Subject: AC servo motor for our feed axes

Hello,

We build packaging and light machining lines and need an AC servo motor for their ball-screw and belt axes, about 5,000 a year. It must give 2.7 Nm for good at standstill, 11 Nm peak and 7,000 rpm for rapid moves. The everyday working point is 2 Nm continuous at 3,000 rpm. Belts pull with up to 250 N at the middle of the shaft end, and there may be 60 N along the shaft, either way. After a power cut the axis must still know its position, over at least 3,000 turns.

Our machines have 82 mm square mounting pads. They take a pilot of 50 j6, 2.5 mm high, and four M6 screws on a 95 mm circle, put in from the motor's side. The shaft end is plain, 14 k6 x 30 to DIN 748, with an M5 centre thread. Some motors go on oil-filled gearheads.

The drives run on 400 V mains (540 V DC link) and give 6 A rms continuously and 24 A rms at the peak. For feedback they supply 8 V, and read 512 differential sine and cosine periods a turn and an RS-485 port. They also read a PTC temperature signal from the winding. Our power and feedback cables have M23 plugs. Cable routes differ from machine to machine, so the fitter must be able to turn each outlet by hand through at least 240°.

Without cable plugs, the motor may reach 280 mm behind the mounting face and 110 mm above the shaft's centre line. It may weigh 5 kg, since one person fits it overhead. It works at up to 40 °C in coolant spray, so we ask for IP65. Please protect the shaft and the connector openings for transport.

We would like to pay no more than 450 euros each at this volume.

Regards,
Head of purchasing, machine division

**Design reasoning**

**What the axis asks of the motor**

Three load cases matter: 2.7 Nm held at standstill, 2 Nm at 3,000 rpm, and short bursts at 11 Nm or 7,000 rpm. The first two are questions of heat, the last of current, voltage and rotor strength. The belt pulls outside both bearings, so the front one carries more than the belt load. Coolant outside and gear oil at the shaft decide the sealing.

**A tube between two castings**

One layout is a die-cast pot with the flange in one piece. Its bore would be 143 mm deep. At 1° of draft the core changes by 143 × tan 1° = 2.5 mm in radius, and boring that away opens the porous inside of the casting.

I choose an extruded 6063-T6 housing between a die-cast A380 flange and a die-cast rear shield. The profile has no draft, its die is cheap at 5,000 a year, and its wall is 3.5 mm at the flats. Its corner flutes have a radius of 6.3 mm centred on the M6 screws, so a 10 mm screw head passes.

Four M4 tie screws hold the three together. At 1.8 Nm each pulls 1.8 / (0.2 × 0.004) = 2.2 kN. Friction at the joint then holds about 4 × 2,200 × 0.15 × 0.04 = 53 Nm, against 11. The flange is only 8 mm thick, so the screws go into steel bushes 6 mm long, in holes that stop 1 mm short of the mounting face.

**Torque, heat and sheet steel**

The stator has 18 slots, a 42 mm bore and a stack 76 mm long. Nine coils of 30 turns face six poles. They give 36 V per 1,000 rpm, so 7,000 rpm needs 252 V rms, or 356 V peak, within the 540 V link. I estimate 2.9 Nm at 5.3 A and 12 Nm at 24 A.

The frame must shed the copper loss at standstill, 3 × 5.3² × 0.9 × 1.39 = 105 W with a warm winding. At 7,000 rpm the flux alternates at 3 × 7,000 / 60 = 350 Hz, and iron loss takes most of that allowance, an estimated 75 W in M400-50A sheet. A 0.35 mm grade would about halve it, but needs 217 sheets instead of 152, in dearer strip. The working point is 3,000 rpm, where iron and friction take only about 25 W. The price aim therefore decides for the 0.5 mm sheet, in one grade for stator and rotor. Both are stamped.

The stack is 74.1 +0.09/0 in a bore of 74 H7, so it is 0.07 to 0.19 mm tight. Heating the housing by 170 K opens it by 74 × 23.5e-6 × 170 = 0.30 mm, and the stack drops in.

Three thermistors, one in each phase, trip at 145 °C. Plain PET film is usually rated for about 130 °C, so long running near the trip would age it, and if the insulation fails, only the earth lead keeps the winding's voltage off the frame. Slot liners, wedges and phase separators are therefore bought die-cut from a class F (155 °C) laminate of polyester film and aramid paper, which is dearer.

**Keeping magnets on at 7,000 rpm**

Eighteen magnets, 3 mm thick, are glued to a round core in three rings, each turned by a third of a slot to smooth the cogging. Each pulls outward with 0.0094 × 0.01875 × 733² = 95 N. A glass band 0.25 mm thick holds them at 18 × 95 / (2π × 0.25 × 76) = 14 MPa, of the several hundred it can bear. The gap from band to stator is 0.5 mm.

**Shaft and bearings**

The bearings' middles are 144.5 mm apart and the belt pulls 32 mm in front of the first. The front one carries 250 × 176.5 / 144.5 = 305 N, the rear one 55 N. A 6203 goes in front and a 6202 at the rear. The 6203 is 40 mm across and still passes the 42 mm stator bore, so the whole rotor can go in from the rear.

The C45 shaft sees 250 × 32 / 482 = 17 MPa of bending at the front bearing, and about 20 MPa of torsion in its 14 mm end at 11 Nm. It is turned, hardened under the seal and ground.

Fixing the front bearing would let the shaft's growth push into the encoder. So a stamped plate and a circlip fix the rear one, and the front one floats against a wave spring of 66 × 1.2 = 79 N. That exceeds the 60 N axial load, but heat takes up to 9 N of it, and whether tolerances leave the balls loaded must be worked out.

**Position after a power cut**

A bought optical encoder counts 4,096 turns. Bolted rigidly to the shield, its own bearings would fight every hundredth of run-out. A spring-steel flexure lets it follow the shaft but not turn. A board on its back makes 5 V from the drive's 8 V, and drives the sine, cosine and RS-485 lines.

**Two M23 outlets over the encoder**

The encoder needs length behind the bearing anyway, so the terminal box sits above it. With the connectors in line and 38 mm apart, the power outlet, which reaches 43 mm, would hit the feedback barrel when turned to the rear. I set them 27 mm apart sideways as well. Each turns 270° between stops, and the blocked quarter faces its neighbour.

Power leads and feedback harness rise through separate windows. The power leads pass a latching plug rated 26 A, for the 24 A peak. A loop in these leads lets the lid be lifted 40 mm with the power plug in. Earth has a lug and a screw of its own.

**Keeping coolant and oil out**

A lip seal with its lip outward faces the gearhead's oil. O-rings of 1.5 mm cord seal the spigots, lid, cover and connector bases. Their grooves are 1.15 mm deep, a squeeze of 23%. Moulded LDPE caps protect shaft and outlets in transport.

**Putting it together, and opening it again**

The wound stator is shrunk into the housing and the flange goes on. Rotor and rear shield enter together on a guide, with the winding's leads drawn through their window, and the tie screws close the frame. The encoder, terminals, wired lid and cover follow. For service, the cover gives access to the encoder and its board. Once the feedback harness is unplugged there, the lid lifts to give access to the terminals. Neither step disturbs the rotor.

**Check against the brief**

- 2.7 Nm at standstill and 11 Nm peak: to be tested; the estimates are 2.9 and 12 Nm.
- 2 Nm at 3,000 rpm: to be tested; 2.7 × √(80 / 105) = 2.4 Nm.
- 7,000 rpm: to be tested under load; the no-load voltage fits the link. I expect under 1 Nm for good there, so it serves rapid moves only.
- 250 N and 60 N on the shaft: met. Tripled for notches, the 17 MPa of bending is 51, against about 250 that C45 endures. The 6203 carries 305 N of its rated 9,500, and the fixed 6202 takes the 60 N.
- Turns counted: met, 4,096 against 3,000, by gears that need no power.
- Mounting: met, with the pad, screw circle and shaft end as asked and the pilot to j6 (+0.011/−0.005). Our lathe holds only −0.007 at the lower limit, 0.002 mm too low, so every pilot is gauged and undersized flanges are scrapped, which adds a little to the price.
- Drive signals: to be tested on the finished board. The encoder itself gives the 512 periods and a serial port, and the PTC signal has two pins in the power connector.
- Outlets: met, 270° against 240°, though not in every pairing of angles. With both to the rear the plugs lie close together, and one elbow must be turned aside to tighten its plug. Whether the cable routes allow that is still to be asked.
- Length: met, about 254 of 280 mm, over the capped feedback outlet. Height: met, 98 of 110 mm above the shaft, over the rims of the connector caps.
- Mass: met, 4.2 kg as rated, against 5. A sum of the pieces comes nearer 4.5 kg, so the rating must be corrected.
- IP65, gear oil and 40 °C: to be tested. Whether frame and pad shed the 105 W must be calculated first.
- Transport protection: met, three caps.
- Price: not costed; that must be done against the 450 euros before release. The extruded housing, 0.5 mm sheet and bought encoder and connectors serve it.

Weak spots:

- With housing and screws 80 K warmer than at assembly, the aluminium grows more than the steel, and each tie screw reaches an estimated 4.3 kN. That is 146 MPa on its ear, close to the yield of A380. The tightening torque must come down: 1.2 Nm gives about 120 MPa and still holds 36 Nm.
- At the tightest shrink fit the stress round the housing averages 69,000 × 0.19 / 74 = 177 MPa if the stack doesn't give, and is higher at the thin flats. 6063-T6 may yield at 170, so the stack's band must narrow or the alloy be stronger. That also needs a trial.

design.py (build123d, millimetres) builds the pieces and their assembly, and ends with product, the parts list, where each made piece names the folder of its shop programs. Its other words: bodies: what moves as one, the first standing still; joins: how the copies of a body hold; joints: a tree, each at 0 in the pose drawn; after: joints that move first; holds_by: the pair that keeps a setting, or hand, or load; loose: taken away before the rest moves; flexible: thin and springy; cables: drawn only; order: each copy with the way it comes from, and how far; show: about six seconds of the product at work; stands: false if it is held, hung or bolted down; mounted: what a wall, door or bench holds; in_place: wound, tied or threaded where it sits; carries: the load of its use; yearly: how many are made in a year; spec: the ratings, loads, sizes and flows of such a product; drives: what moves each axis; tools: tool points with their payload; tolerances: datums, sizes and fits that matter, by piece. Part 1 of 3:

FILE: design.py
"""Permanent-magnet AC servo motor: 82 mm frame, 2.7 Nm, 7000 rpm, multiturn encoder, two turnable connectors, transport caps on.

The shaft lies along x, with x = 0 at the flange face. Pieces round the shaft are built along their own z, with y up.
"""
import math
from functools import cache

from build123d import *


# Screws and machining
CLEAR_HOLE = {2.5: 2.7, 3: 3.4, 4: 4.5}
PITCH = {2.5: 0.45, 3: 0.5, 4: 0.7, 5: 0.8}
HEADS = {("ISO4762", 2.5): (4.5, 2.5, 2), ("ISO4762", 3): (5.5, 3, 2.5), ("ISO4762", 4): (7, 4, 3), ("ISO7380", 3): (5.7, 1.65, 2),
         ("ISO7380", 4): (7.6, 2.2, 2.5), ("ISO7045", 3): (5.6, 2.4, 3), ("ISO7045", 4): (8, 3.1, 4.4)}  # across, high, drive
SCREWS = {"Lid screw": ("ISO7045", 4, 12), "Connector screw": ("ISO7045", 3, 8), "Hood screw": ("ISO4762", 2.5, 8),
          "Cover screw": ("ISO7380", 4, 10), "Retainer screw": ("ISO4762", 3, 20), "Encoder screw": ("ISO4762", 4, 20),
          "Flexure screw": ("ISO7380", 3, 6), "Post screw": ("ISO7380", 4, 8), "Board screw": ("ISO4762", 2.5, 6),
          "Earth screw": ("ISO7045", 4, 10), "Terminal screw": ("ISO7045", 4, 10)}  # lengths
DRILL_POINT = 140
STOCK = 0.5  # on the machined faces of die castings
LEAD_IN, BLEND_R = 0.5, 0.8
CAST_R, ROOT_R, PIN_D, PIN_L = 1.5, 0.6, 3.2, 9
LONG_DRAFT, CORE_DRAFT, SHORT_DRAFT, POCKET_DRAFT = 0.55, 1.2, 2.2, 3.2
CORD, GROOVE_W, GROOVE_H = 1.5, 2, 1.15  # O-rings are squeezed 23%, and fill 77% of their grooves
FILM_T = 0.2

# Front flange: pilot 50 j6, four holes for M6 on a 95 circle
FLANGE_W, FLANGE_T, FLANGE_R, FLANGE_DRAFT = 82, 8, 7, 1.6
AXIS_Z = FLANGE_W / 2
PILOT_D, PILOT_H, RECESS_D = 50, 2.5, 39
PILOT_BAND = [-0.005, 0.011]  # j6; the lathe strays 0.002 below it, so every pilot is gauged
BOLT_CIRCLE, BOLT_HOLE = 95, 6.6
SEAL_D, SEAL_W, SEAL_X = 28, 7, 1
SEAL_STOP_D, SPRING_X, SPRING_H = 25, 9, 2
SPRING_BORE, SPRING_D, SPRING_T, SPRING_FREE, WAVES = 33, 39, 0.5, 3.2, 3  # 66 N/mm, 80 N as fitted
FRONT_HUB_D, FRONT_HUB_END, FLANGE_WEB, RIBS, RIB_T, RIB_H = 47, 24, 3.5, 8, 2.2, 7
FRONT_BEARING, REAR_BEARING = (17, 24.4, 40, 12), (15, 21.4, 35, 11)  # 6203 and 6202: bore, inner ring, outside, width
BALLS, BALL_SHARE = 8, 0.29  # a ball's diameter over outside less bore
FRONT_BEARING_X = SPRING_X + SPRING_H
FLOAT_PLAY = 0.02  # the front outer ring slides in its seat

# Stator housing, its spigots and tie screws
BODY_W, FLAT_W, FLUTE_R, EDGE_R, HOUSING_L = 81, 54.6, 6.3, 1.5, 143
BORE_D, RAW_BORE_D, REGISTER_L = 74, 72.5, 7
SPIGOT_D, SPIGOT_L, SPIGOT_BORE = BORE_D - 0.04, 5.5, 66
SPIGOT_RING_D, GROOVE_D, GROOVE_AT = 71.5, BORE_D - 2 * GROOVE_H, 1.5
TIE_AT = (35.8, 21.5)
TIE_L, TIE_THREAD, TIE_COLLAR, TIE_COLLAR_T = 156, 14, 7.6, 1
BUSH_D, BUSH_L, BUSH_HOLE, BUSH_DRILL = 6, 6, 5.4, 7  # self-tapping steel bushes take the tie screws in the thin flange
PLATE_L, PLATE_H, PLATE_T, PLATE_X, LABEL_L, LABEL_W, LABEL_X, FILM_R = 78, 42, 0.5, 54, 26, 50, 22, 1.5

# Rear shield, measured from its joint with the housing
SHIELD_X, SHIELD_L, EAR_L = FLANGE_T + HOUSING_L, 85, 7
SHELF_Y, SLOPE_X, SLOPE_Y, LEDGE_Y = 17.3, 33.5, 31, 38.5
BOX_W, BOX_L, BOX_R, BOX_TOP = 52.8, 84, 4, 43
BOX_Z = SHIELD_L - BOX_L / 2
WALL, SHIELD_BORE, ROOF_Y, BOX_FLOOR, BOSS_X = 3.2, 68.4, 30, 33, 11.5
MOUTH_WALL = 4  # the wall and the draft of the outside, at the rear face
SEAL_LAND, SCREW_LAND, SEAL_SLANT = 1.7, 4.1, 30  # from a face seal's middle to the opening and to a screw's axis
REAR_HUB_D, REAR_BEARING_Z, BULKHEAD_T, BULKHEAD_HOLE = 43, 5, 3.5, 29
RING_PROUD = 0.2  # the outer ring stands out of its hub, so that the retainer clamps it
REAR_HUB_Z, BULKHEAD_Z = REAR_BEARING_Z + RING_PROUD, REAR_BEARING_Z + REAR_BEARING[3]
ROOM_Z = BULKHEAD_Z + BULKHEAD_T
REAR_BEARING_X = SHIELD_X + REAR_BEARING_Z
RETAINER_T, RETAINER_FLAT, RETAINER_R, RETAINER_CIRCLE, RETAINER_TURN, BOSS_D = 4, 21, 15, 44, 30, 9
NEST_Z, NEST_LUG_D, NEST_PLAY = 2.5, 7, 0.1  # three lugs centre and clock the retainer by its flats
POST_X, POST_Z, POST_D = 30, 25, 8  # carry the flexure; drilled and tapped from the front
WINDOWS = [(10.3, 26, 9.5), (74, 18, 12)]  # for the power leads and the harness: middle, width, length
TROUGH = (18.7, 10, 4, 71, 7)  # in the underside: from the middle, width, start, end, depth
EARTH_AT, EARTH_Y, LUG_T, LUG_REACH, LUG_BARREL = (15, 30), 38, 0.8, 12, 3.6
WASHER = (4.3, 9, 0.5)  # DIN 137 M4: bore, outside, thickness

# Terminal socket on the box's floor, and the lid's plug
TERMINAL_AT, TERMINAL_SIZE, TERMINAL_EAR_AT, TERMINAL_EAR_T = (-7, 37), (18, 28, 8), (14, 43), 2
TERMINAL_WAYS = [-11, -6, -1, 4, 9, 12]  # W, V, U, earth and, screened by it, the thermistors' pair
TERMINAL_NOSE, TERMINAL_GRIP, TERMINAL_WALL, LATCH_W, LATCH_L, BARB = 10, 8, 1, 5, 6, 0.5
LOOP_R, LOOP_SPREAD = 6.6, 0.55  # the service loop lets the lid be lifted 40 with its plug in

# Encoder cover
COVER_X, COVER_T, DOME_D, DOME_H, DOME_DRAFT, COVER_INSET = SHIELD_X + SHIELD_L, 3, 70, 4, 4, 0.5
COVER_SEAT_D, COVER_SEAT_L, LIP_L, COVER_SCREW_AT = 67, 3, 2.7, (16, 35.8)

# Box lid
LID_X, LID_Z = SHIELD_X + BOX_Z, AXIS_Z + BOX_TOP
LID_L, LID_W, LID_R, LID_RIM, LID_H, LID_STEP, LID_SLOPE = 85, 57, 5, 4.5, 12, 2.2, 20
LID_SCREW_AT, SCALLOP = (38, 22.1), 4.2
LID_WALL, NECK_HOLE = 3, 18
TAP_DEPTH, DRILL_DEPTH = {3: 6, 4: 8.7}, {3: 7, 4: 10}  # blind holes in the castings

# Connectors: outlets with M23 x 1 threads, square flanges with four M3 on a 32 circle
PORT_AT, PORT_Z, SWIVEL = (19, 13.5), LID_Z + LID_H, -28
SWING = 270  # between the stops inside each connector
BASE_W, BASE_T, BASE_R, BASE_CIRCLE, WAIST_D, WAIST_H = 28, 3, 2.5, 32, 25, 6.5
PLINTH_D, PLINTH_H, PLINTH_RELIEF, SPOT_D, SPOT_X, THROAT_R = 27.5, 5.5, 6.6, 4, 13, 1.2
BARREL_D, BARREL_H, OUTLET_Z, THROAT_D, COLLAR_D, OUTLET_D, OUTLET_L = 26, 42, 27, 22, 25.4, 23, 17
POWER_REACH, FEEDBACK_REACH = 43, 38.5
HOOD_Z, TAB_W, TAB_Z, LUG_AT, LUG_D, LUG_Z = 14, 6, 10.5, 15.5, 5.6, (7.5, 17.5)
NECK_D, NECK_BORE, NECK_H, NECK_PLAY, CLIP_Z, CLIP_T, BASE_RING_D = 19, 15, 13, 0.06, 10.5, 0.8, 20
TUBE_D, ROOF_Z, BUNG_L = 22.4, BARREL_H - 2, 3.5  # the elbow is a closed tube under its hood, whose bung shuts it
THIN_RING_D, THIN_CORD, THIN_GROOVE_W, THIN_RING_Z = 17.5, 1, 1.3, (8.4, 38.2)  # seal the neck and the bung
INSERT_D, INSERT_L, INSERT_BACK, CONTACT_L = 18, 10, 21, 19
CHAMBER_L, CHAMBER_PLAY = 8, 0.4  # each crimp of the power insert lies in a chamber: 9 of creepage to the next, 6 to the shell
GROMMET_HOLE, GROMMET_T = 8, 3
POWER_PINS = [(5.5, 45 + 90 * k) for k in range(4)]  # radius, angle
SMALL_PINS = [(5.5, 90 * k) for k in range(4)] + [(0, 0)]
FEEDBACK_PINS = [(6, 40 * k) for k in range(9)] + [(2.3, 120 * k) for k in range(3)]
POWER_PIN_D, SMALL_PIN_D, CRIMP_L = 2, 1, 4

# Transport caps
CAP_RIM, CAP_ROOT, CAP_TIP, CAP_L, CAP_WALL, CAP_RIM_T = 32, 28, 24.8, 20.5, 1, 1.3
SLEEVE_RIM, SLEEVE_ROOT, SLEEVE_TIP, SLEEVE_L, SLEEVE_NOSE = 24.5, 20, 19.2, 34, 3
CAP_RIBS, CAP_RIB_T, CAP_RIB_FROM, CAP_GRIP = 6, 0.8, 4, 0.2  # the ribs are 0.2 a side tight, and the thin wall gives

# Stator: 18 slots, six poles, nine coils of 30 turns in star, which give 36 V at 1000 rpm and 1.8 ohm
SHEET_T, SHEETS, STACK_X = 0.5, 152, 50
STACK_L = SHEET_T * SHEETS
STACK_MID, STACK_END = STACK_X + STACK_L / 2, STACK_X + STACK_L
STATOR_D, STATOR_BORE, SLOTS, TOOTH_W, TOOTH_H, TIP_H, MOUTH_W, SLOT_R = BORE_D + 0.1, 42, 18, 3.6, 10.5, 1.2, 2, 0.8
STATOR_BAND = [0, 0.09]  # on the rim, which grows as the die wears
SLOT_PITCH, COILS = 360 / SLOTS, SLOTS // 2
SLOT_IN, SLOT_OUT = STATOR_BORE / 2 + TIP_H, STATOR_BORE / 2 + TOOTH_H
WELD_GROOVES, WELD_GROOVE_D = 6, 2
LINER_T, LINER_L, LINER_EDGE = 0.25, STACK_L + 6, SLOT_IN + 0.3
WEDGE_T, WEDGE_R, WEDGE_LAP = 0.25, 0.5, 3.2  # the wedge is a cap whose legs lap the liner
COIL_SPAN, TURN_W, TURN_FOOT, TURN_TOP = 3 * SLOT_PITCH, 4.2, STACK_L / 2 + 8.5, STACK_L / 2 + 16.5
TURN_MID = (TURN_FOOT + TURN_TOP) / 2
TURN_ARC = [(33.5, -5), (29.4, 30), (24.9, 67)]  # an end turn winds inward under the next: radius, angle
SEPARATOR_SPAN, SEPARATOR_PROUD, LACING_T, LACING_W = (25, 77), 2, 0.4, 1.5  # two phases lie side by side from 31 to 72 degrees
SEPARATOR_H = TURN_TOP - TURN_FOOT + 2 * SEPARATOR_PROUD
TAPE_BORE, TAPE_T, TAPE_W, TAPE_FROM = 2 * TURN_ARC[0][0] + TURN_W, 0.25, 18, 0.5
COIL_TAIL, LINK_RISE, LEAD_D, LINK_D, SENSOR_D, WIRE_D = 66, 3.5, 2.2, 1.8, 1.6, 1  # links and thermistor leads are drawn with their sleeves
BEAD_D, BEAD_L, BEAD_ANGLE, SENSED_COILS = 3, 8, 43.5, (7, 8, 0)  # one bead in each phase
POWER_LEADS = [(POWER_PINS[2], LEAD_D, "grey"), (POWER_PINS[1], LEAD_D, "brown"), (POWER_PINS[0], LEAD_D, "black"), (POWER_PINS[3], LEAD_D, "green"),
               (SMALL_PINS[3], SENSOR_D, "blue"), (SMALL_PINS[0], SENSOR_D, "blue")]  # contact, diameter and colour for each way of the terminal plug

# Rotor: three rings of six magnets, skewed in steps over one slot
POLES, MAGNET_RINGS, MAGNET_T, MAGNET_ARC, MAGNETIC_GAP, BAND_T = 6, 3, 3, 51, 0.75, 0.25
MAGNET_D, MAGNET_L = STATOR_BORE - 2 * MAGNETIC_GAP, 25
MAGNET_PLAY = (STACK_L - MAGNET_RINGS * MAGNET_L) / (MAGNET_RINGS + 1)  # 1 in all, for glue, the magnets' 0.3 and the core's 0.25 of tolerance
CORE_D, CORE_BORE, CORE_HOLE, CORE_HOLE_CIRCLE = MAGNET_D - 2 * MAGNET_T, 20, 2.5, 27
BALANCE_D, BALANCE_T = 40, 4

# Shaft: end 14 k6 x 30 to DIN 748, centre hole M5 to DIN 332
END_D, END_L, END_TAP, END_DRILL, CENTRE_D = 14, 30, 12.5, 16, 7
END_BAND = [0.001, 0.012]  # k6
SHOULDER_D, SEAT_D, NECK_REAR_D, STUB_D, OVERSIZE = 23, CORE_BORE + 0.04, 19.5, 10, 0.01
TRACK_D = FRONT_BEARING[0] - 0.06  # the hardened track of the seal, h11; the bearing passes over it freely
SEAT_X, SEAT_END = STACK_X - BALANCE_T, STACK_END + BALANCE_T + 1
CIRCLIP_X, CIRCLIP_D, CIRCLIP_W, CIRCLIP_T = REAR_BEARING_X + REAR_BEARING[3], 14.3, 1.1, 1  # DIN 471, 15 x 1
STUB_X, STUB_END, STUB_PLAY, STUB_TAP, STUB_DRILL, STUB_CENTRE_D = 173, 190, 0.02, 10, 13, 5.5

# Encoder, flexure and feedback board
FLEXURE_T, FLEXURE_SIZE, FLEXURE_R, FLEXURE_HOLE = 0.6, (48, 44), 2, 16
LEAF_W, SLIT_W, SLIT_END, FOOT_W, FOOT_END, EYE_D = 1.4, 1.2, (17.5, 17), 10, 34, 7.2
FLEXURE_SCREWS = FLEXURE_SIZE[1] - LEAF_W
ENCODER_X, ENCODER_D, ENCODER_L, ENCODER_WALL, ENCODER_BASE, PAD_D, PAD_H = SHIELD_X + POST_Z + FLEXURE_T, 50, 30, 1.5, 10, 7, 1.5
HUB_D, HUB_X, HUB_END = 14, 175, 202
DISC_D, DISC_Z, SCANNER_Z, GEAR_Z = 42, 12, 16, 20
BOARD_D, BOARD_HOLE, BOARD_T, BOARD_GAP, BOARD_CIRCLE, BOARD_TURN = 50, 10, 1.6, 3, 41, 30
BOARD_X = ENCODER_X + ENCODER_L + BOARD_GAP
SOCKET_Y, SOCKET_SIZE, WAYS, WAY_PITCH, PLUG_H = 16.5, (12, 6, 5.6), 8, 2, 8
HEADER_AT, HEADER_SIZE, HEADER_WAYS, HEADER_HOLE = (-19, -3), (4.6, 10.6), 10, 0.8


def polar(r, angle):
    return r * math.cos(math.radians(angle)), r * math.sin(math.radians(angle))


def lean(length, angle):
    return length * math.tan(math.radians(angle))


def corners_of(x, y):
    return [(x, y), (-x, y), (-x, -y), (x, -y)]


def ring_of(circle, count, first):
    return [polar(circle / 2, first + 360 * k / count) for k in range(count)]


def both_sides(half):
    """Corners on the +x side, completed by their mirror image."""
    return half + [(-x, *rest) for x, *rest in reversed(half)]


def both_ends(quarter):
    """Corners above the x axis, led by their mirror image below it."""
    return [(x, -y, *rest) for x, y, *rest in reversed(quarter)] + quarter


def outline(corners, plane=Plane.XY):
    """A sketch through corners (x, y) or (x, y, radius)."""
    area = sum(a[0] * b[1] - a[1] * b[0] for a, b in zip(corners, corners[1:] + corners[:1]))
    with BuildSketch(plane) as sketch:
        Polygon(*[c[:2] for c in corners[::1 if area > 0 else -1]], align=None)
        for x, y, radius in (c for c in corners if len(c) == 3):
            fillet(sketch.vertices().sort_by_distance((x, y, 0))[0], radius)
    return sketch.sketch


def drafted(corners, plane, length, angle):
    """A prism on that plane whose sides lean in."""
    with BuildPart() as prism:
        extrude(outline(corners), length)
        draft(prism.faces().sort_by(Axis.Z)[1:-1], Plane.XY, angle)
    return plane * prism.part


def profile(corners):
    """A half section (radius, z) to revolve about z."""
    return outline(corners, Plane.XZ)


def ring_profile(bore, d, z0, z1, edge=0):
    a, b = bore / 2, d / 2
    if not edge:
        return profile([(a, z0), (b, z0), (b, z1), (a, z1)])
    return profile([(a, z0 + edge), (a + edge, z0), (b - edge, z0), (b, z0 + edge), (b, z1 - edge), (b - edge, z1), (a + edge, z1), (a, z1 - edge)])


def level(y):
    """The plane at height y of a piece round the shaft; its own x runs along the shaft."""
    return Plane((0, y, 0), x_dir=(0, 0, 1), z_dir=(0, 1, 0))


def drill_point(d):
    """The height of the point of the tap drill for that thread."""
    return lean((d - PITCH[d]) / 2, 90 - DRILL_POINT / 2)


@cache
def tapped(d, tap, drill):
    """The room of a blind tapped hole, down from z = 0."""
    core, point = (d - PITCH[d]) / 2, drill_point(d)
    with BuildPart() as hole:
        revolve(profile([(0, 0), (d / 2, 0), (d / 2, -tap), (core, -tap), (core, -drill), (0, -drill - point)]))
    return hole.part


def housing_corners():
    half, flat = BODY_W / 2, FLAT_W / 2
    return both_sides(both_ends([(half, flat, EDGE_R), (flat, flat, FLUTE_R), (flat, half, EDGE_R)]))


def shield_corners(top=BODY_W / 2, inset=0):
    """The rear section: its corners are cut back for the heads of the tie screws."""
    half, flat, shelf = BODY_W / 2 - inset, FLAT_W / 2 - inset, SHELF_Y - inset
    side = both_ends([(half, shelf, EDGE_R), (SLOPE_X - inset / 2, shelf, 3), (flat, SLOPE_Y, 5), (flat, half, EDGE_R)])
    return both_sides(side if top >= half else side[:-1] + [(flat, top)])


def spigot_profile(face, way):
    """A spigot with its O-ring groove, from the joint face to its tip."""
    r, g = SPIGOT_D / 2, GROOVE_D / 2
    steps = [(r, 0), (r, GROOVE_AT), (g, GROOVE_AT), (g, GROOVE_AT + GROOVE_W), (r, GROOVE_AT + GROOVE_W), (r, SPIGOT_L - LEAD_IN), (r - LEAD_IN, SPIGOT_L)]
    return [(x, face + way * z) for x, z in steps]


def pilot_profile():
    r = PILOT_D / 2
    return [(r - LEAD_IN, -PILOT_H), (r, LEAD_IN - PILOT_H), (r, 0)]


def seal_bore_profile():
    recess, seat, floor = RECESS_D / 2, SEAL_D / 2, SEAL_X + SEAL_W
    return [(recess + LEAD_IN, -PILOT_H), (recess, LEAD_IN - PILOT_H), (recess, SEAL_X - 1.5), (recess - 1.5, SEAL_X), (seat + LEAD_IN, SEAL_X),
            (seat, SEAL_X + LEAD_IN), (seat, floor), (SEAL_STOP_D / 2, floor), (SEAL_STOP_D / 2, SPRING_X)]


def front_seat_profile():
    r = (FRONT_BEARING[2] + FLOAT_PLAY) / 2
    return [(r + LEAD_IN, FRONT_HUB_END), (r, FRONT_HUB_END - LEAD_IN), (r, SPRING_X)]


def rear_seat_profile():
    r = REAR_BEARING[2] / 2
    return [(r + LEAD_IN, REAR_HUB_Z), (r, REAR_HUB_Z + LEAD_IN), (r, BULKHEAD_Z), (BULKHEAD_HOLE / 2, BULKHEAD_Z), (BULKHEAD_HOLE / 2, ROOM_Z + 1)]


def cover_seat_profile():
    r = COVER_SEAT_D / 2
    return [(r + 0.3, SHIELD_L), (r, SHIELD_L - 0.3), (r, SHIELD_L - COVER_SEAT_L)]


def past_cover_screw(land, y):
    """The x, at height y, of a slanted line that passes inside a cover screw at that distance."""
    return COVER_SCREW_AT[0] - land / math.cos(math.radians(SEAL_SLANT)) - lean(y - COVER_SCREW_AT[1], SEAL_SLANT)


def cover_seal_corners():
    """The middle line of the cover's seal: along the shield's wall, and inside the screws."""
    inset = MOUTH_WALL - WALL / 2
    end, shelf, roof = BODY_W / 2 - inset, SHELF_Y - inset, COVER_SCREW_AT[1] - SCREW_LAND
    return both_sides(both_ends([(end, shelf, 3.5), (SLOPE_X - WALL / 2, shelf, 3.5), (FLAT_W / 2 - 3, roof, 5),
                                 (past_cover_screw(SCREW_LAND, roof), roof, SCREW_LAND), (past_cover_screw(SCREW_LAND, end), end, 5)]))


def past_lid_screw(land, inset):
    """The ends of a diagonal that passes inside a lid screw at that distance, inset from the box's outside."""
    end, side, reach = BOX_L / 2 - inset, BOX_W / 2 - inset, sum(LID_SCREW_AT) - land * math.sqrt(2)
    return [(end, reach - end), (reach - side, side)]


def lid_seal_corners():
    return both_sides(both_ends([(x, y, 5) for x, y in past_lid_screw(SCREW_LAND, WALL / 2)]))


def seal_groove(corners):
    middle = outline(corners)
    with BuildSketch() as groove:
        offset(middle, GROOVE_W / 2, mode=Mode.ADD)
        offset(middle, -GROOVE_W / 2, mode=Mode.SUBTRACT)
    return groove.sketch


@cache
def flange_casting():
    hub, rim, tip, end = FRONT_HUB_D / 2, SPIGOT_BORE / 2, FLANGE_T + SPIGOT_L + STOCK, FRONT_HUB_END + STOCK
    recess, seal, seat, stop = (d / 2 - STOCK for d in (RECESS_D, SEAL_D, FRONT_BEARING[2], SEAL_STOP_D))
    with BuildPart() as casting:
        with BuildSketch(Plane.XY.offset(-STOCK)):
            RectangleRounded(FLANGE_W, FLANGE_W, FLANGE_R)
        extrude(amount=FLANGE_T + 2 * STOCK, taper=FLANGE_DRAFT)
        with BuildSketch(Plane.XY.offset(-STOCK)):
            Circle(PILOT_D / 2 + STOCK)
        extrude(amount=-PILOT_H, taper=POCKET_DRAFT)
        fillet(casting.edges(Select.LAST).group_by(Axis.Z)[-1], ROOT_R)
        with BuildSketch(Plane.XY.offset(FLANGE_T + STOCK)):
            Circle(BORE_D / 2 + STOCK)
        extrude(amount=SPIGOT_L, taper=SHORT_DRAFT)
        fillet(casting.edges(Select.LAST).group_by(Axis.Z)[0], ROOT_R)
        # The back is cored out between spigot and bearing hub; pockets in its floor leave the ribs
        floor = FLANGE_WEB + RIB_H
        revolve(profile([(0, floor), (rim - lean(tip - floor, POCKET_DRAFT), floor, ROOT_R), (rim, tip), (0, tip)]), mode=Mode.SUBTRACT)
        revolve(profile([(0, 0), (hub + 2, 0), (hub + 2, floor), (hub, floor, ROOT_R), (hub - lean(end - floor, SHORT_DRAFT), end), (0, end)]))
        with BuildPart(mode=Mode.SUBTRACT) as pockets:
            with BuildSketch(Plane.XY.offset(floor)) as mouths:
                Circle(rim - ROOT_R - 0.2)
                Circle(hub + ROOT_R + 0.1, mode=Mode.SUBTRACT)
                with PolarLocations((hub + rim) / 2, RIBS):
                    Rectangle(rim - hub, RIB_T, mode=Mode.SUBTRACT)
                fillet(mouths.vertices(), CAST_R + 1)
            extrude(amount=-RIB_H, taper=POCKET_DRAFT + 0.5)
            fillet(pockets.edges().group_by(Axis.Z)[0], CAST_R)
        revolve(profile([(0, -PILOT_H - STOCK), (recess, -PILOT_H - STOCK), (recess - 0.2, SEAL_X - 1.7), (recess - 1.4, SEAL_X - STOCK), (seal + 0.2, SEAL_X - STOCK),
                         (seal - 0.25, SEAL_X + SEAL_W - STOCK), (stop, SEAL_X + SEAL_W - STOCK), (stop + 0.2, SPRING_X + STOCK),
                         (seat - 0.4, SPRING_X + STOCK, 1), (seat + 0.25, end), (0, end)]), mode=Mode.SUBTRACT)
    return casting.part


def make_front_flange():
    far, tip, gap = FLANGE_W, FLANGE_T + SPIGOT_L, (FRONT_HUB_D + SPIGOT_BORE) / 4
    with BuildPart() as flange:
        add(flange_casting())
        # Mounting face, pilot and seal seat
        revolve(profile([(0, -10), (far, -10), (far, 0), *pilot_profile()[::-1], *seal_bore_profile(), (0, SPRING_X)]), mode=Mode.SUBTRACT)
        # Joint face, spigot and bearing seat
        revolve(profile([(far, FLANGE_T), *spigot_profile(FLANGE_T, 1), (gap, tip), (gap, FRONT_HUB_END), *front_seat_profile(), (0, SPRING_X),
                         (0, FRONT_HUB_END + 5), (far, FRONT_HUB_END + 5)]), mode=Mode.SUBTRACT)
        with PolarLocations(BOLT_CIRCLE / 2, 4, 45):
            Hole(BOLT_HOLE / 2)
        with Locations(*[(x, y, FLANGE_T) for x, y in corners_of(*TIE_AT)]):
            Hole(BUSH_HOLE / 2, BUSH_DRILL)
    return flange.part


def housing_mouth(depth):
    """A bore of the housing from its end face: lead-in for the O-ring, seat and shoulder."""
    r = BORE_D / 2
    return [(r + LEAD_IN, 0), (r, 2 * LEAD_IN), (r, depth), (RAW_BORE_D / 2 - 0.25, depth)]


def make_stator_housing():
    with BuildPart() as housing:
        extrude(outline(housing_corners()), HOUSING_L)
        Hole(RAW_BORE_D / 2)
        with Locations(*corners_of(*TIE_AT)):
            Hole(CLEAR_HOLE[4] / 2)
        rear = [(r, HOUSING_L - z) for r, z in housing_mouth(SHIELD_X - STACK_X)]
        revolve(profile([(0, 0), *housing_mouth(REGISTER_L), *rear[::-1], (0, HOUSING_L)]), mode=Mode.SUBTRACT)
    return housing.part


def core_pin():
    """The cast lead of a tapped M4 hole."""
    with BuildPart() as pin:
        Cone(PIN_D / 2, PIN_D / 2 - lean(PIN_L, SHORT_DRAFT), PIN_L, align=(Align.CENTER, Align.CENTER, Align.MIN))
    return pin.part


@cache
def winding_room():
    """The hollow in the shield's front, round the bearing hub."""
    with BuildPart() as room:
        with BuildSketch(Plane.XY.offset(-SPIGOT_L - STOCK)):
            Circle(SHIELD_BORE / 2)
            with Locations((0, ROOF_Y + 1)):
                Rectangle(SHIELD_BORE, 10, align=(Align.CENTER, Align.MIN), mode=Mode.SUBTRACT)
        extrude(amount=SPIGOT_L + STOCK + BULKHEAD_Z, taper=SHORT_DRAFT)
        fillet(room.edges().group_by(Axis.Z)[-1], CAST_R)
    return room.part


@cache
def encoder_room():
    """The hollow behind the bulkhead: it follows the outside, and leaves ribs for the cover's screws."""
    end, shelf = BODY_W / 2 - MOUTH_WALL, SHELF_Y - MOUTH_WALL
    side = both_ends([(end, shelf, 3), (SLOPE_X - WALL, shelf, 2), (FLAT_W / 2 - MOUTH_WALL - 0.5, ROOF_Y, 4)])
    half = [*[(past_cover_screw(SCREW_LAND + SEAL_LAND, y), -y, 3) for y in (end, ROOF_Y)], *side]
    mouth = Plane((0, 0, SHIELD_L + STOCK), x_dir=(-1, 0, 0), z_dir=(0, 0, -1))
    with BuildPart() as room:
        add(drafted(both_sides(half), mouth, SHIELD_L + STOCK - ROOM_Z, CORE_DRAFT))
        fillet(room.edges().group_by(Axis.Z)[0], 1)
        with Locations(mouth):
            with Locations(*corners_of(*COVER_SCREW_AT)):
                add(core_pin())
    return room.part


def box_opening():
    """The mouth of the terminal box about its middle, between the bosses for the lid's and the cover's screws."""
    end, side, rear = BOX_L / 2 - WALL, BOX_W / 2 - WALL, BOX_L / 2 - DRILL_DEPTH[4] - 2.5
    front = [(-x, y, 3) for x, y in reversed(past_lid_screw(SCREW_LAND + SEAL_LAND, WALL))]
    return both_ends([(end - 1, BOSS_X, 2), (rear, BOSS_X, 3), (rear, side, 2), *front])


@cache
def box_room():
    """The terminal box with its two windows and the bosses for the earth screw and the terminal socket."""
    top = Plane((0, BOX_TOP + STOCK, BOX_Z), x_dir=(0, 0, 1), z_dir=(0, -1, 0))
    with BuildPart() as room:
        add(drafted(box_opening(), top, BOX_TOP + STOCK - BOX_FLOOR, POCKET_DRAFT))
        fillet(room.edges().group_by(Axis.Y)[0], 1)
        for z, width, length in WINDOWS:
            with BuildSketch(top.offset(BOX_TOP - BOX_FLOOR - 1)):
                with Locations((z - BOX_Z, 0)):
                    RectangleRounded(length, width, 2.5)
            extrude(amount=8, taper=POCKET_DRAFT)
        with BuildSketch(level(BOX_FLOOR)):
            with Locations(EARTH_AT[::-1], TERMINAL_EAR_AT[::-1]):
                Circle(BOSS_D / 2 + 0.5)
        extrude(amount=EARTH_Y + STOCK - BOX_FLOOR, taper=POCKET_DRAFT + 1, mode=Mode.SUBTRACT)
        fillet(room.edges(Select.LAST).group_by(Axis.Y)[0], ROOT_R)
        with Locations(top):
            with Locations(*corners_of(*LID_SCREW_AT)):
                add(core_pin())
    return room.part


@cache
def belly_pockets():
    """Two troughs in the underside core out the ribs of the lower cover screws."""
    x, width, first, last, depth = TROUGH
    with BuildPart() as pockets:
        with BuildSketch(level(-BODY_W / 2)):
            with Locations(((first + last) / 2, x), ((first + last) / 2, -x)):
                RectangleRounded(last - first, width, 3)
        extrude(amount=depth, taper=POCKET_DRAFT + 0.5)
        fillet(pockets.edges().group_by(Axis.Y)[-1], CAST_R)
    return pockets.part


@cache
def shield_casting():
    seat, hole, nose = REAR_BEARING[2] / 2 - STOCK, BULKHEAD_HOLE / 2 - STOCK, REAR_HUB_Z - STOCK
    joint = Plane.XY.offset(-STOCK)
    with BuildPart() as casting:
        extrude(outline(shield_corners(LEDGE_Y), joint), SHIELD_L + 2 * STOCK, taper=LONG_DRAFT)
        with BuildPart() as ears:
            extrude(outline(housing_corners(), joint), EAR_L + STOCK, taper=LONG_DRAFT)
            fillet(ears.edges().group_by(Axis.Z)[-1], BLEND_R)
        with BuildSketch(joint):
            Circle(BORE_D / 2 + STOCK)
        extrude(amount=-SPIGOT_L, taper=SHORT_DRAFT)
        fillet(casting.edges(Select.LAST).group_by(Axis.Z)[-1], ROOT_R)
        with BuildSketch(level(LEDGE_Y - 1)):
            with Locations((BOX_Z, 0)):
                RectangleRounded(BOX_L + 0.8, BOX_W, BOX_R)
        extrude(amount=BOX_TOP + STOCK - LEDGE_Y + 1, taper=SHORT_DRAFT)
        for room in (winding_room(), encoder_room(), box_room(), belly_pockets()):
            add(room, mode=Mode.SUBTRACT)
        # Bearing hub with the bosses for the retainer's screws and the lugs of its nest
        for d, circle, count, turn, top in ((REAR_HUB_D, 0, 1, 0, nose), (BOSS_D, RETAINER_CIRCLE, 3, 0, nose), (NEST_LUG_D, RETAINER_CIRCLE, 3, 60, NEST_Z)):
            with Locations((0, 0, top)):
                with PolarLocations(circle / 2, count, RETAINER_TURN + turn):
                    Cone(d / 2 - lean(BULKHEAD_Z - top, POCKET_DRAFT), d / 2, BULKHEAD_Z - top, rotation=(0, 0, 180 if circle else 0), align=(Align.CENTER, Align.CENTER, Align.MIN))
        floor = casting.faces().filter_by(Axis.Z).filter_by_position(Axis.Z, BULKHEAD_Z - 0.1, BULKHEAD_Z + 0.1)[0]
        fillet(floor.inner_wires()[0].edges(), ROOT_R)
        with BuildSketch(Plane.XY.offset(ROOM_Z)):
            with PolarLocations(POST_X, 2):
                Circle(POST_D / 2)
        extrude(amount=POST_Z - ROOM_Z, taper=POCKET_DRAFT)
        revolve(profile([(0, nose), (seat + 0.25, nose), (seat - 0.3, BULKHEAD_Z - STOCK, 1), (hole + 0.2, BULKHEAD_Z - STOCK), (hole - 0.15, ROOM_Z), (0, ROOM_Z)]), mode=Mode.SUBTRACT)
    return casting.part


def make_rear_shield():
    far, inside = FLANGE_W, REAR_BEARING[2] / 2 + LEAD_IN
    with BuildPart() as shield:
        add(shield_casting())
        # Joint face, spigot and bearing seat
        revolve(profile([(0, -10), (far, -10), (far, 0), *spigot_profile(0, -1), (inside, -SPIGOT_L), *rear_seat_profile(), (0, ROOM_Z + 1)]), mode=Mode.SUBTRACT)
        # The retainer's nest and its lead-in
        extrude(outline(retainer_corners(NEST_PLAY)), REAR_HUB_Z, mode=Mode.SUBTRACT)
        add(drafted(retainer_corners(NEST_PLAY + 2 * LEAD_IN), Plane.XY.offset(NEST_Z - LEAD_IN), 3 * LEAD_IN, 45), mode=Mode.SUBTRACT)
        # Face and seat for the cover
        revolve(profile([(0, SHIELD_L + 5), (far, SHIELD_L + 5), (far, SHIELD_L), *cover_seat_profile(), (0, SHIELD_L - COVER_SEAT_L)]), mode=Mode.SUBTRACT)
        # Faces for the lid, the earth lug and the terminal socket
        with BuildSketch(level(BOX_TOP)):
            with Locations((BOX_Z, 0)):
                Rectangle(LID_L + 5, LID_W)
        with BuildSketch(level(EARTH_Y)):
            with Locations(EARTH_AT[::-1], TERMINAL_EAR_AT[::-1]):
                Circle(BOSS_D / 2 + 0.5)
        extrude(amount=2 * STOCK, mode=Mode.SUBTRACT)
        with Locations(*[(x, y, EAR_L) for x, y in corners_of(*TIE_AT)]):
            Hole(CLEAR_HOLE[4] / 2, EAR_L)
        with Locations(*[(x, y, ROOM_Z) for x, y in ring_of(RETAINER_CIRCLE, 3, RETAINER_TURN)]):
            Hole(CLEAR_HOLE[3] / 2, ROOM_Z)
        with Locations((POST_X, 0, POST_Z), (-POST_X, 0, POST_Z)):
            Hole(4 / 2, POST_Z - BULKHEAD_Z + CAST_R)
        with Locations(*[(x, y, SHIELD_L) for x, y in corners_of(*COVER_SCREW_AT)]):
            add(tapped(4, TAP_DEPTH[4], DRILL_DEPTH[4]), mode=Mode.SUBTRACT)
        with Locations(level(BOX_TOP)):
            with Locations(*[(BOX_Z + x, y) for x, y in corners_of(*LID_SCREW_AT)]):
                add(tapped(4, TAP_DEPTH[4], DRILL_DEPTH[4]), mode=Mode.SUBTRACT)
        with Locations(level(EARTH_Y)):
            with Locations(EARTH_AT[::-1], TERMINAL_EAR_AT[::-1]):
                Hole(4 / 2, EARTH_Y - ROOF_Y + 2)
    return shield.part


def cover_spigot_profile():
    r = COVER_SEAT_D / 2 - 0.05
    return [(r - LEAD_IN, -LIP_L), (r, LEAD_IN - LIP_L), (r, 0)]


@cache
def cover_casting():
    dome, lip, top = DOME_D / 2, COVER_SEAT_D / 2, COVER_T + DOME_H
    with BuildPart() as casting:
        extrude(outline(shield_corners(inset=COVER_INSET), Plane.XY.offset(-STOCK)), COVER_T + STOCK, taper=POCKET_DRAFT)
        fillet(casting.edges().group_by(Axis.Z)[-1], BLEND_R)
        revolve(profile([(0, 0), (dome + 0.8, 0), (dome + 0.8, COVER_T), (dome, COVER_T, 0.6), (dome - lean(DOME_H, DOME_DRAFT), top, 0.6), (0, top)]))
        with BuildSketch(Plane.XY.offset(-STOCK)):
            Circle(lip + STOCK)
        extrude(amount=STOCK - LIP_L, taper=DOME_DRAFT)
        fillet(casting.edges(Select.LAST).group_by(Axis.Z)[-1], ROOT_R)
        revolve(profile([(0, -LIP_L), (lip - 2, -LIP_L), (lip - 2.5, DOME_H, CAST_R), (0, DOME_H)]), mode=Mode.SUBTRACT)
    return casting.part


def make_encoder_cover():
    with BuildPart() as cover:
        add(cover_casting())
        revolve(profile([*cover_spigot_profile(), (FLANGE_W, 0), (FLANGE_W, -LIP_L)]), mode=Mode.SUBTRACT)
        extrude(seal_groove(cover_seal_corners()), GROOVE_H, mode=Mode.SUBTRACT)
        with Locations(*corners_of(*COVER_SCREW_AT)):
            Hole(CLEAR_HOLE[4] / 2)
    return cover.part


def ports():
    """The middles of the power and the feedback connector on the lid."""
    return [(-PORT_AT[0], -PORT_AT[1]), PORT_AT]


def port_screws():
    return [(x + u, y + v) for x, y in ports() for u, v in ring_of(BASE_CIRCLE, 4, 45)]


@cache
def lid_casting():
    end, side, flush = LID_L / 2 - LID_STEP, LID_W / 2 - LID_STEP, LID_W / 2 - 0.25
    x, y, pad = LID_SCREW_AT[0] - SCALLOP, LID_SCREW_AT[1] - SCALLOP, PORT_AT[0] - BASE_W / 2 - 0.8
    half = [(end, y, 2.2), (x, y, 4), (x, flush, BASE_R), (pad, flush, 1.6), (pad, side, 0.3), (-x, side, 2.5), (-x, y, 4), (-end, y, 2.2)]
    hollow = both_sides(both_ends([(end - LID_WALL, y - LID_WALL, 2), (x - LID_WALL, y - LID_WALL, 4), (x - LID_WALL, side - 3.5, 3.6)]))
    ceiling = Plane((0, 0, LID_H - LID_WALL + 0.5), x_dir=(1, 0, 0), z_dir=(0, 0, -1))
    with BuildPart() as casting:
        with BuildSketch(Plane.XY.offset(-STOCK)):
            RectangleRounded(LID_L, LID_W, LID_R)
        extrude(amount=LID_RIM + STOCK, taper=SHORT_DRAFT)
        fillet(casting.edges().group_by(Axis.Z)[-1], BLEND_R)
        # Raised deck, scalloped at the screws, with a pad out to the edge under each connector and a sloping front
        with BuildPart() as deck:
            add(drafted(half + [(-u, -v, *r) for u, v, *r in half], Plane.XY.offset(LID_RIM - 1), LID_H + STOCK - LID_RIM + 1, POCKET_DRAFT))
            fillet(deck.edges().group_by(Axis.Z)[-1], 0.9)
        rise = LID_H + 1 - LID_RIM
        extrude(outline([(-end, LID_RIM + 0.5), (lean(rise, LID_SLOPE) - end, LID_H + 1.5), (-end, LID_H + 1.5)], Plane.XZ), side, both=True, mode=Mode.SUBTRACT)
        with BuildPart(mode=Mode.SUBTRACT) as room:
            add(drafted(hollow, Plane.XY.offset(-STOCK), LID_H - LID_WALL + STOCK, POCKET_DRAFT))
            fillet(room.edges().group_by(Axis.Z)[-1], 1)
        with BuildSketch(ceiling):
            with Locations(*[(u, -v) for u, v in port_screws() if abs(v) < y]):
                Circle(BOSS_D / 2 - 0.7)
            with Locations(*[(math.copysign(min(abs(u), x - SCALLOP), u), math.copysign(1, v) - v) for u, v in port_screws() if abs(v) > y]):
                Circle(BOSS_D / 2 - 1.2)
        extrude(amount=DRILL_DEPTH[3], taper=POCKET_DRAFT + 0.5)
    return casting.part


def make_box_lid():
    with BuildPart() as lid:
        add(lid_casting())
        Box(2 * LID_L, 2 * LID_W, LID_H, align=(Align.CENTER, Align.CENTER, Align.MIN), mode=Mode.INTERSECT)
        extrude(seal_groove(lid_seal_corners()), GROOVE_H, mode=Mode.SUBTRACT)
        with Locations(*ports()):
            Hole(NECK_HOLE / 2)
        with Locations(*corners_of(*LID_SCREW_AT)):
            Hole(CLEAR_HOLE[4] / 2)
        with Locations(*[(x, y, LID_H) for x, y in port_screws()]):
            add(tapped(3, TAP_DEPTH[3], DRILL_DEPTH[3]), mode=Mode.SUBTRACT)
    return lid.part


def face_seal(corners):
    """An O-ring as it lies in a shaped groove."""
    path = outline(corners).wire()
    with BuildPart() as seal:
        with BuildSketch(Plane(path @ 0, z_dir=path % 0)):
            Circle(CORD / 2)
        sweep(path=path)
    return seal.part


def make_lid_gasket():
    return face_seal(lid_seal_corners())


def make_cover_gasket():
    return face_seal(cover_seal_corners())


def film(length, width, thickness):
    with BuildPart() as sticker:
        with BuildSketch():
            RectangleRounded(length, width, FILM_R)
        extrude(amount=thickness)
    return sticker.part


def make_nameplate():
    return film(PLATE_L, PLATE_H, PLATE_T)


def make_warning_label():
    return film(LABEL_L, LABEL_W, FILM_T)


def shaft_front(stock=0):
    """The shaft's outline (radius, z) from the output end to the core's shoulder; stock is left on what is ground."""
    end, track, seat, collar = (END_D + OVERSIZE) / 2 + stock, TRACK_D / 2 + stock, (FRONT_BEARING[0] + OVERSIZE) / 2 + stock, SHOULDER_D / 2
    stop = FRONT_BEARING_X + FRONT_BEARING[3]
    return [(end - 0.8 - stock, -END_L), (end, 0.8 + stock - END_L), (end, 0), (track - LEAD_IN - stock, 0), (track, 2 * (LEAD_IN + stock)), (track, SPRING_X - 1),
            (seat, SPRING_X), (seat, stop), (collar - LEAD_IN, stop), (collar, stop + LEAD_IN), (collar, SEAT_X)]


def shaft_rear(stock=0):
    """The same from the encoder's stub."""
    stub, seat, neck, core = (STUB_D - STUB_PLAY) / 2 + stock, (REAR_BEARING[0] + OVERSIZE) / 2 + stock, NECK_REAR_D / 2, SEAT_D / 2
    return [(stub - LEAD_IN - stock, STUB_END), (stub, STUB_END - LEAD_IN - stock), (stub, STUB_X), (seat - LEAD_IN - stock, STUB_X), (seat, STUB_X - 2 * (LEAD_IN + stock)),
            (seat, REAR_BEARING_X), (neck, REAR_BEARING_X), (neck, SEAT_END + 1), (core, SEAT_END), (core, SEAT_X)]


def make_shaft():
    """The seat of the core and the balance rings is knurled."""
    with BuildPart() as shaft:
        revolve(profile([(0, -END_L), *shaft_front(), *shaft_rear()[::-1], (0, STUB_END)]))
        revolve(ring_profile(CIRCLIP_D, SHOULDER_D, CIRCLIP_X, CIRCLIP_X + CIRCLIP_W), mode=Mode.SUBTRACT)
        for face, d, tap, drill, centre in ((Plane((0, 0, -END_L), z_dir=(0, 0, -1)), 5, END_TAP, END_DRILL, CENTRE_D),
                                            (Plane.XY.offset(STUB_END), 4, STUB_TAP, STUB_DRILL, STUB_CENTRE_D)):
            with Locations(face):
                add(tapped(d, tap, drill), mode=Mode.SUBTRACT)
                Cone(0, centre / 2, lean(centre / 2, 60), align=(Align.CENTER, Align.CENTER, Align.MAX), mode=Mode.SUBTRACT)
    return shaft.part


def slot_half(x, inset=0):
    """Half the width of a slot at x: the teeth have parallel sides."""
    return lean(x, SLOT_PITCH / 2) - (TOOTH_W / 2 + inset) / math.cos(math.radians(SLOT_PITCH / 2))


def slot_corners():
    return both_ends([(SLOT_OUT, slot_half(SLOT_OUT), SLOT_R), (SLOT_IN, slot_half(SLOT_IN), 0.3), (SLOT_IN, MOUTH_W / 2), (STATOR_BORE / 2 - 1, MOUTH_W / 2)])


def make_stator_lamination():
    with BuildPart() as lamination:
        with BuildSketch():
            Circle(STATOR_D / 2)
            Circle(STATOR_BORE / 2, mode=Mode.SUBTRACT)
            slot = outline(slot_corners())
            with PolarLocations(0, SLOTS):
                add(slot, mode=Mode.SUBTRACT)
            with PolarLocations(STATOR_D / 2, WELD_GROOVES, 1.5 * SLOT_PITCH):
                Circle(WELD_GROOVE_D / 2, mode=Mode.SUBTRACT)
        extrude(amount=SHEET_T)
    return lamination.part


def on_flank(reach, inset):
    """The point that lies inset from a slot's flank, reach along the tooth."""
    (x, y), (u, v) = polar(reach, SLOT_PITCH / 2), polar(TOOTH_W / 2 + inset, SLOT_PITCH / 2 - 90)
    return x + u, y + v


def slot_bottom(inset):
    return SLOT_OUT - inset, slot_half(SLOT_OUT - inset, inset), SLOT_R - inset


def wedge_shoulder(inset):
    return SLOT_IN + inset, slot_half(SLOT_IN + inset, LINER_T + inset), WEDGE_R - inset


def wedge_edge(inset):
    return on_flank(LINER_EDGE + WEDGE_LAP, LINER_T + inset)


def make_slot_liner():
    """A creased strip that lines the slot up to the tips of the teeth."""
    with BuildPart() as liner:
        extrude(outline(both_ends([slot_bottom(0), on_flank(LINER_EDGE, 0), on_flank(LINER_EDGE, LINER_T), slot_bottom(LINER_T)])), LINER_L / 2, both=True)
    return liner.part


def make_slot_wedge():
    """A creased cap under the tips of the teeth. It sits between the liner's walls, which leaves 3 of creepage from wire to iron."""
    with BuildPart() as wedge:
        extrude(outline(both_ends([wedge_shoulder(0), wedge_edge(0), wedge_edge(WEDGE_T), wedge_shoulder(WEDGE_T)])), LINER_L / 2, both=True)
    return wedge.part


@cache
def turn_arc():
    return Edge.make_three_point_arc(*[polar(*p) for p in TURN_ARC])


def on_turn(angle, aside=0):
    """The point of an end turn's middle line at that angle from the coil's first slot, or aside of it, outward."""
    centre, radius, way = turn_arc().arc_center, turn_arc().radius, Vector(*polar(1, angle))
    point = way * (way.dot(centre) + math.sqrt(radius ** 2 - way.cross(centre).length ** 2))
    return point + (point - centre).normalized() * aside


def turn_normal(angle):
    return on_turn(angle, 1) - on_turn(angle)


def make_coil():
    """Two sides three slots apart, which rise into an end turn at each end. The risers pass 2 under the next phase's turn."""
    side = both_ends([slot_bottom(LINER_T), wedge_edge(0), wedge_edge(WEDGE_T), wedge_shoulder(WEDGE_T)])
    root, riser = both_ends([slot_bottom(LINER_T)[:2], on_flank(LINER_EDGE - WEDGE_T, LINER_T)]), both_ends([(1.8, 2.8), (-1.8, 2.8)])
    with BuildPart() as coil:
        with BuildSketch(Plane.XY.offset(TURN_FOOT)):
            SlotArc(turn_arc(), TURN_W)
        extrude(amount=TURN_TOP - TURN_FOOT, dir=(0, 0, 1))
        fillet(coil.edges().group_by(Axis.Z)[-1], 1.5)
        for angle in (0, COIL_SPAN):
            slot = Plane.XY.rotated((0, 0, angle))
            foot = Plane(on_turn(angle) + (0, 0, TURN_FOOT - SEPARATOR_PROUD), x_dir=turn_normal(angle), z_dir=(0, 0, 1))
            extrude(outline(side, slot), LINER_L / 2 + 0.2)
            loft([outline(root, slot.offset(LINER_L / 2 + 0.2)), outline(riser, foot)], ruled=True)
            extrude(outline(riser, foot), SEPARATOR_PROUD)
        mirror(about=Plane.XY)
    return coil.part


def separator_arc():
    """The radius of an end turn's outer face, and the directions of the separator's ends from that face's centre."""
    return turn_arc().radius + TURN_W / 2, *(math.degrees(math.atan2(way.Y, way.X)) for way in map(turn_normal, SEPARATOR_SPAN))


def make_phase_separator():
    """Lies between the end turns of two phases over all their overlap, and stands proud of them all round."""
    radius, first, last = separator_arc()
    with BuildPart() as separator:
        revolve(ring_profile(2 * radius, 2 * (radius + FILM_T), -SEPARATOR_H / 2, SEPARATOR_H / 2), revolution_arc=last - first)
    return separator.part

def make_lacing():
    """A hitch over every second tooth, round two end turns and their separator."""
    angle, high = SLOT_PITCH / 2, (TURN_TOP - TURN_FOOT) / 2
    inner, outer = on_turn(angle + 2 * SLOT_PITCH).length - TURN_W / 2 - 0.4, on_turn(angle).length + TURN_W / 2 + 0.3
    middle = (inner + outer) / 2
    loop = outline(both_ends([(outer, high), (middle + 1, SEPARATOR_H / 2), (middle - 1, SEPARATOR_H / 2), (inner, high)]))
    with BuildPart() as lacing:
        for k in range(COILS):
            with BuildSketch(Plane.XZ.rotated((0, 0, angle + 2 * SLOT_PITCH * k))):
                offset(loop, LACING_T, kind=Kind.INTERSECTION, mode=Mode.ADD)
                add(loop, mode=Mode.SUBTRACT)
        extrude(amount=LACING_W / 2, both=True)
        revolve(ring_profile(2 * (outer + 0.2 - LACING_W), 2 * (outer + 0.2), high, high + LACING_T))
    return lacing.part


def make_thermistor():
    with BuildPart() as bead:
        Cylinder(BEAD_D / 2, BEAD_L, align=(Align.CENTER, Align.CENTER, Align.MAX))
        fillet(bead.edges().group_by(Axis.Z)[0], 1)
    return bead.part


def make_rotor_lamination():
    with BuildPart() as lamination:
        revolve(ring_profile(CORE_BORE, CORE_D, 0, SHEET_T))
        with PolarLocations(CORE_HOLE_CIRCLE / 2, POLES):
            Hole(CORE_HOLE / 2)
    return lamination.part


def make_magnet():
    with BuildPart() as magnet:
        revolve(ring_profile(CORE_D, MAGNET_D, 0, MAGNET_L), revolution_arc=MAGNET_ARC)
    return magnet.part


def ring(bore, d, width, edge=0):
    with BuildPart() as part:
        revolve(ring_profile(bore, d, 0, width, edge))
    return part.part


def make_end_turn_tape():
    """Insulates the end turns from the housing."""
    return ring(TAPE_BORE, TAPE_BORE + 2 * TAPE_T, TAPE_W)


def make_rotor_band():
    return ring(MAGNET_D, MAGNET_D + 2 * BAND_T, STACK_L)


def make_balance_ring():
    return ring(CORE_BORE, BALANCE_D, BALANCE_T, LEAD_IN)


def make_inner_ring(bore, middle, d, width):
    """The inner ring with its balls and their cage."""
    track, ball = (bore + d) / 4, BALL_SHARE * (d - bore) / 2
    with BuildPart() as inner:
        revolve(ring_profile(bore, middle, 0, width, 0.5))
        revolve(ring_profile(2 * track - 2, 2 * track + 2, width / 2 - 0.5, width / 2 + 0.5))
        with Locations((0, 0, width / 2)):
            with PolarLocations(track, BALLS, 180 / BALLS):
                Sphere(ball)
    return inner.part


def make_outer_ring(bore, middle, d, width):
    """The outer ring with its raceway and two shields."""
    track, ball = (bore + d) / 4, BALL_SHARE * (d - bore) / 2
    with BuildPart() as outer:
        revolve(ring_profile(bore + d - middle, d, 0, width, 0.5))
        for z in (0.6, width - 1):
            revolve(ring_profile(middle + 0.5, d - 2, z, z + 0.4))
        with Locations((0, 0, width / 2)):
            Torus(track, ball + 0.04, mode=Mode.SUBTRACT)
    return outer.part


def make_wave_spring():
    """Presses on the front bearing's outer ring. Drawn nearly as fitted, 0.3 higher than its room."""
    rise, steps = (SPRING_H + 0.3 - SPRING_T) / 2, 12
    with BuildPart() as spring:
        for wave in range(WAVES):
            heights = [(SPRING_H - SPRING_T) / 2 + rise * math.cos(2 * math.pi * k / steps) for k in range(steps + 1)]
            loft([ring_profile(SPRING_BORE, SPRING_D, z, z + SPRING_T).rotate(Axis.Z, 360 / WAVES * (wave + k / steps)) for k, z in enumerate(heights)], ruled=True)
    return spring.part


def make_circlip():
    with BuildPart() as clip:
        with BuildSketch():
            with Locations((-0.4, 0)):
                Circle(CIRCLIP_D / 2 + 1.8)
            with Locations(*[polar(CIRCLIP_D / 2 + 1.8, a) for a in (-18, 18)]):
                Circle(1.9)
                Circle(0.85, mode=Mode.SUBTRACT)
            Circle(CIRCLIP_D / 2, mode=Mode.SUBTRACT)
            Rectangle(CIRCLIP_D, 2, align=(Align.MIN, Align.CENTER), mode=Mode.SUBTRACT)
        extrude(amount=CIRCLIP_T)
    return clip.part


def retainer_corners(play=0):
    return [(x, y, RETAINER_R + play) for x, y in ring_of(4 * (RETAINER_FLAT + play), 3, RETAINER_TURN)]


def make_bearing_retainer():
    """Springs on the outer ring, clear of the hub. Its screws are tightened to 0.7 Nm."""
    with BuildPart() as retainer:
        extrude(outline(retainer_corners()), RETAINER_T)
        Hole(BULKHEAD_HOLE / 2)
        with PolarLocations(RETAINER_CIRCLE / 2, 3, RETAINER_TURN):
            Hole(3 / 2)
    return retainer.part


def make_shaft_seal():
    """The lip and its garter spring face outward, against the oil of a gearhead."""
    out, lip = SEAL_D / 2 + 0.1, FRONT_BEARING[0] / 2 - 0.2
    with BuildPart() as seal:
        revolve(profile([(out, 0), (out, SEAL_W - 0.6), (out - 0.6, SEAL_W), (lip + 0.7, SEAL_W), (lip + 1, 4), (lip, 2), (lip + 0.8, 0.8), (lip + 2.6, 0.8, 0.6),
                         (lip + 2.4, SEAL_W - 1.5), (out - 1.5, SEAL_W - 1.5), (out - 1.5, 0)]))
    return seal.part


def make_o_ring(bore, cord=CORD):
    with BuildPart() as o_ring:
        Torus((bore + cord) / 2, cord / 2)
    return o_ring.part


def make_screw(standard, d, length):
    across, high, drive = HEADS[standard, d]
    r, tip = across / 2, 0.12 * d
    crown = {"ISO4762": [(r, 0.9 * high), (r - 0.1 * high, high)], "ISO7045": [(r, high, 0.55 * high)], "ISO7380": [(r, high, 0.85 * high)]}[standard]
    with BuildPart() as screw:
        revolve(profile([(0, -length), (d / 2 - tip, -length), (d / 2, tip - length), (d / 2, 0), (r, 0), *crown, (0, high)]))
        with BuildSketch(Plane.XY.offset(high)):
            if standard == "ISO7045":
                Rectangle(drive, d / 4)
                Rectangle(d / 4, drive)
            else:
                RegularPolygon(drive / 2, 6, major_radius=False)
        extrude(amount=-0.55 * high, mode=Mode.SUBTRACT)
    return screw.part


def make_tie_bush():
    return ring(4, BUSH_D, BUSH_L, 0.3)


def make_earth_washer():
    """A spring washer, pressed flat."""
    return ring(*WASHER)


def make_tie_screw():
    """Class 10.9, with the head of ISO 4762 on a collar. Tightened to 1.8 Nm: 2.2 kN cold, 4.3 kN and 145 MPa on the ear when the housing is 80 K warmer."""
    with BuildPart() as screw:
        add(make_screw("ISO4762", 4, TIE_L))
        Cylinder(TIE_COLLAR / 2, TIE_COLLAR_T, align=(Align.CENTER, Align.CENTER, Align.MIN))
    return screw.part


def make_encoder_case():
    r, room, bore = ENCODER_D / 2, ENCODER_D / 2 - ENCODER_WALL, HUB_D / 2 + 0.05
    with BuildPart() as case:
        revolve(profile([(bore, PAD_H), (r, PAD_H), (r, GEAR_Z), (room, GEAR_Z), (room, ENCODER_BASE), (bore, ENCODER_BASE)]))
        with PolarLocations(FLEXURE_SCREWS / 2, 2, 90):
            Cylinder(PAD_D / 2, PAD_H, align=(Align.CENTER, Align.CENTER, Align.MIN))
            Hole(3 / 2, DRILL_DEPTH[3])
    return case.part


def make_encoder_hub():
    r, bore, seat, end = HUB_D / 2, STUB_D / 2, STUB_END - HUB_X, HUB_END - HUB_X
    with BuildPart() as hub:
        revolve(profile([(bore, LEAD_IN), (bore + LEAD_IN, 0), (r, 0), (r, end), (CLEAR_HOLE[4] / 2, end), (CLEAR_HOLE[4] / 2, seat), (bore, seat)]))
    return hub.part


def make_code_disc():
    return ring(HUB_D, DISC_D, 1)


def make_encoder_scanner():
    """The scanning board, with the read head that forks over the code disc."""
    room = ENCODER_D - 2 * ENCODER_WALL
    with BuildPart() as scanner:
        revolve(ring_profile(HUB_D + 2, room, SCANNER_Z, SCANNER_Z + BOARD_T))
        revolve(ring_profile(DISC_D - 12, room - 1, ENCODER_BASE, SCANNER_Z), revolution_arc=30)
        revolve(ring_profile(HUB_D, DISC_D + 1, DISC_Z - 0.5, DISC_Z + 1.5), mode=Mode.SUBTRACT)
    return scanner.part


def header_pins():
    """Two rows. The last place has no pin, and no hole in the encoder's socket: that is the key."""
    return [(HEADER_AT[0] + WAY_PITCH * (0.5 - k % 2), HEADER_AT[1] + WAY_PITCH * ((HEADER_WAYS / 2 - 1) / 2 - k // 2)) for k in range(HEADER_WAYS)]


def socket_pins():
    return [(WAY_PITCH * (k - (WAYS / 2 - 1) / 2), SOCKET_Y + WAY_PITCH * row) for row in (-0.5, 0.5) for k in range(WAYS // 2)]


def make_multiturn_stage():
    """The encoder's closed back: three 16:1 stages count 4096 turns. Its pillars carry the feedback board."""
    with BuildPart() as gear:
        revolve(ring_profile(HUB_D + 0.1, ENCODER_D, GEAR_Z, ENCODER_L))
        with Locations(*[(x, y, ENCODER_L + BOARD_GAP) for x, y in ring_of(BOARD_CIRCLE, 3, BOARD_TURN)]):
            Cylinder(2.7, BOARD_GAP, align=(Align.CENTER, Align.CENTER, Align.MAX))
            Hole(2.5 / 2, TAP_DEPTH[3])
        with Locations((*HEADER_AT, GEAR_Z)):
            Box(*HEADER_SIZE, ENCODER_L - GEAR_Z, align=(Align.CENTER, Align.CENTER, Align.MIN), mode=Mode.SUBTRACT)
    return gear.part


def make_encoder_socket():
    """Stands on the scanning board, and reaches through a window in the encoder's back."""
    with BuildPart() as socket:
        with Locations((*HEADER_AT, ENCODER_L)):
            Box(*HEADER_SIZE, ENCODER_L - SCANNER_Z - BOARD_T, align=(Align.CENTER, Align.CENTER, Align.MAX))
        with Locations(*[(x, y, ENCODER_L) for x, y in header_pins()[:-1]]):
            Hole(HEADER_HOLE / 2 - 0.05, BOARD_GAP + 1)
    return socket.part


def make_scanner_header():
    with BuildPart() as header:
        with Locations(HEADER_AT):
            Box(2 * WAY_PITCH, WAY_PITCH * HEADER_WAYS / 2, BOARD_GAP, align=(Align.CENTER, Align.CENTER, Align.MAX))
        with Locations(*header_pins()[:-1]):
            Cylinder(HEADER_HOLE / 2 - 0.05, BOARD_T + 1.5, align=(Align.CENTER, Align.CENTER, Align.MIN))
            Cylinder(HEADER_HOLE / 2 - 0.05, 2 * BOARD_GAP, align=(Align.CENTER, Align.CENTER, Align.MAX))
    return header.part
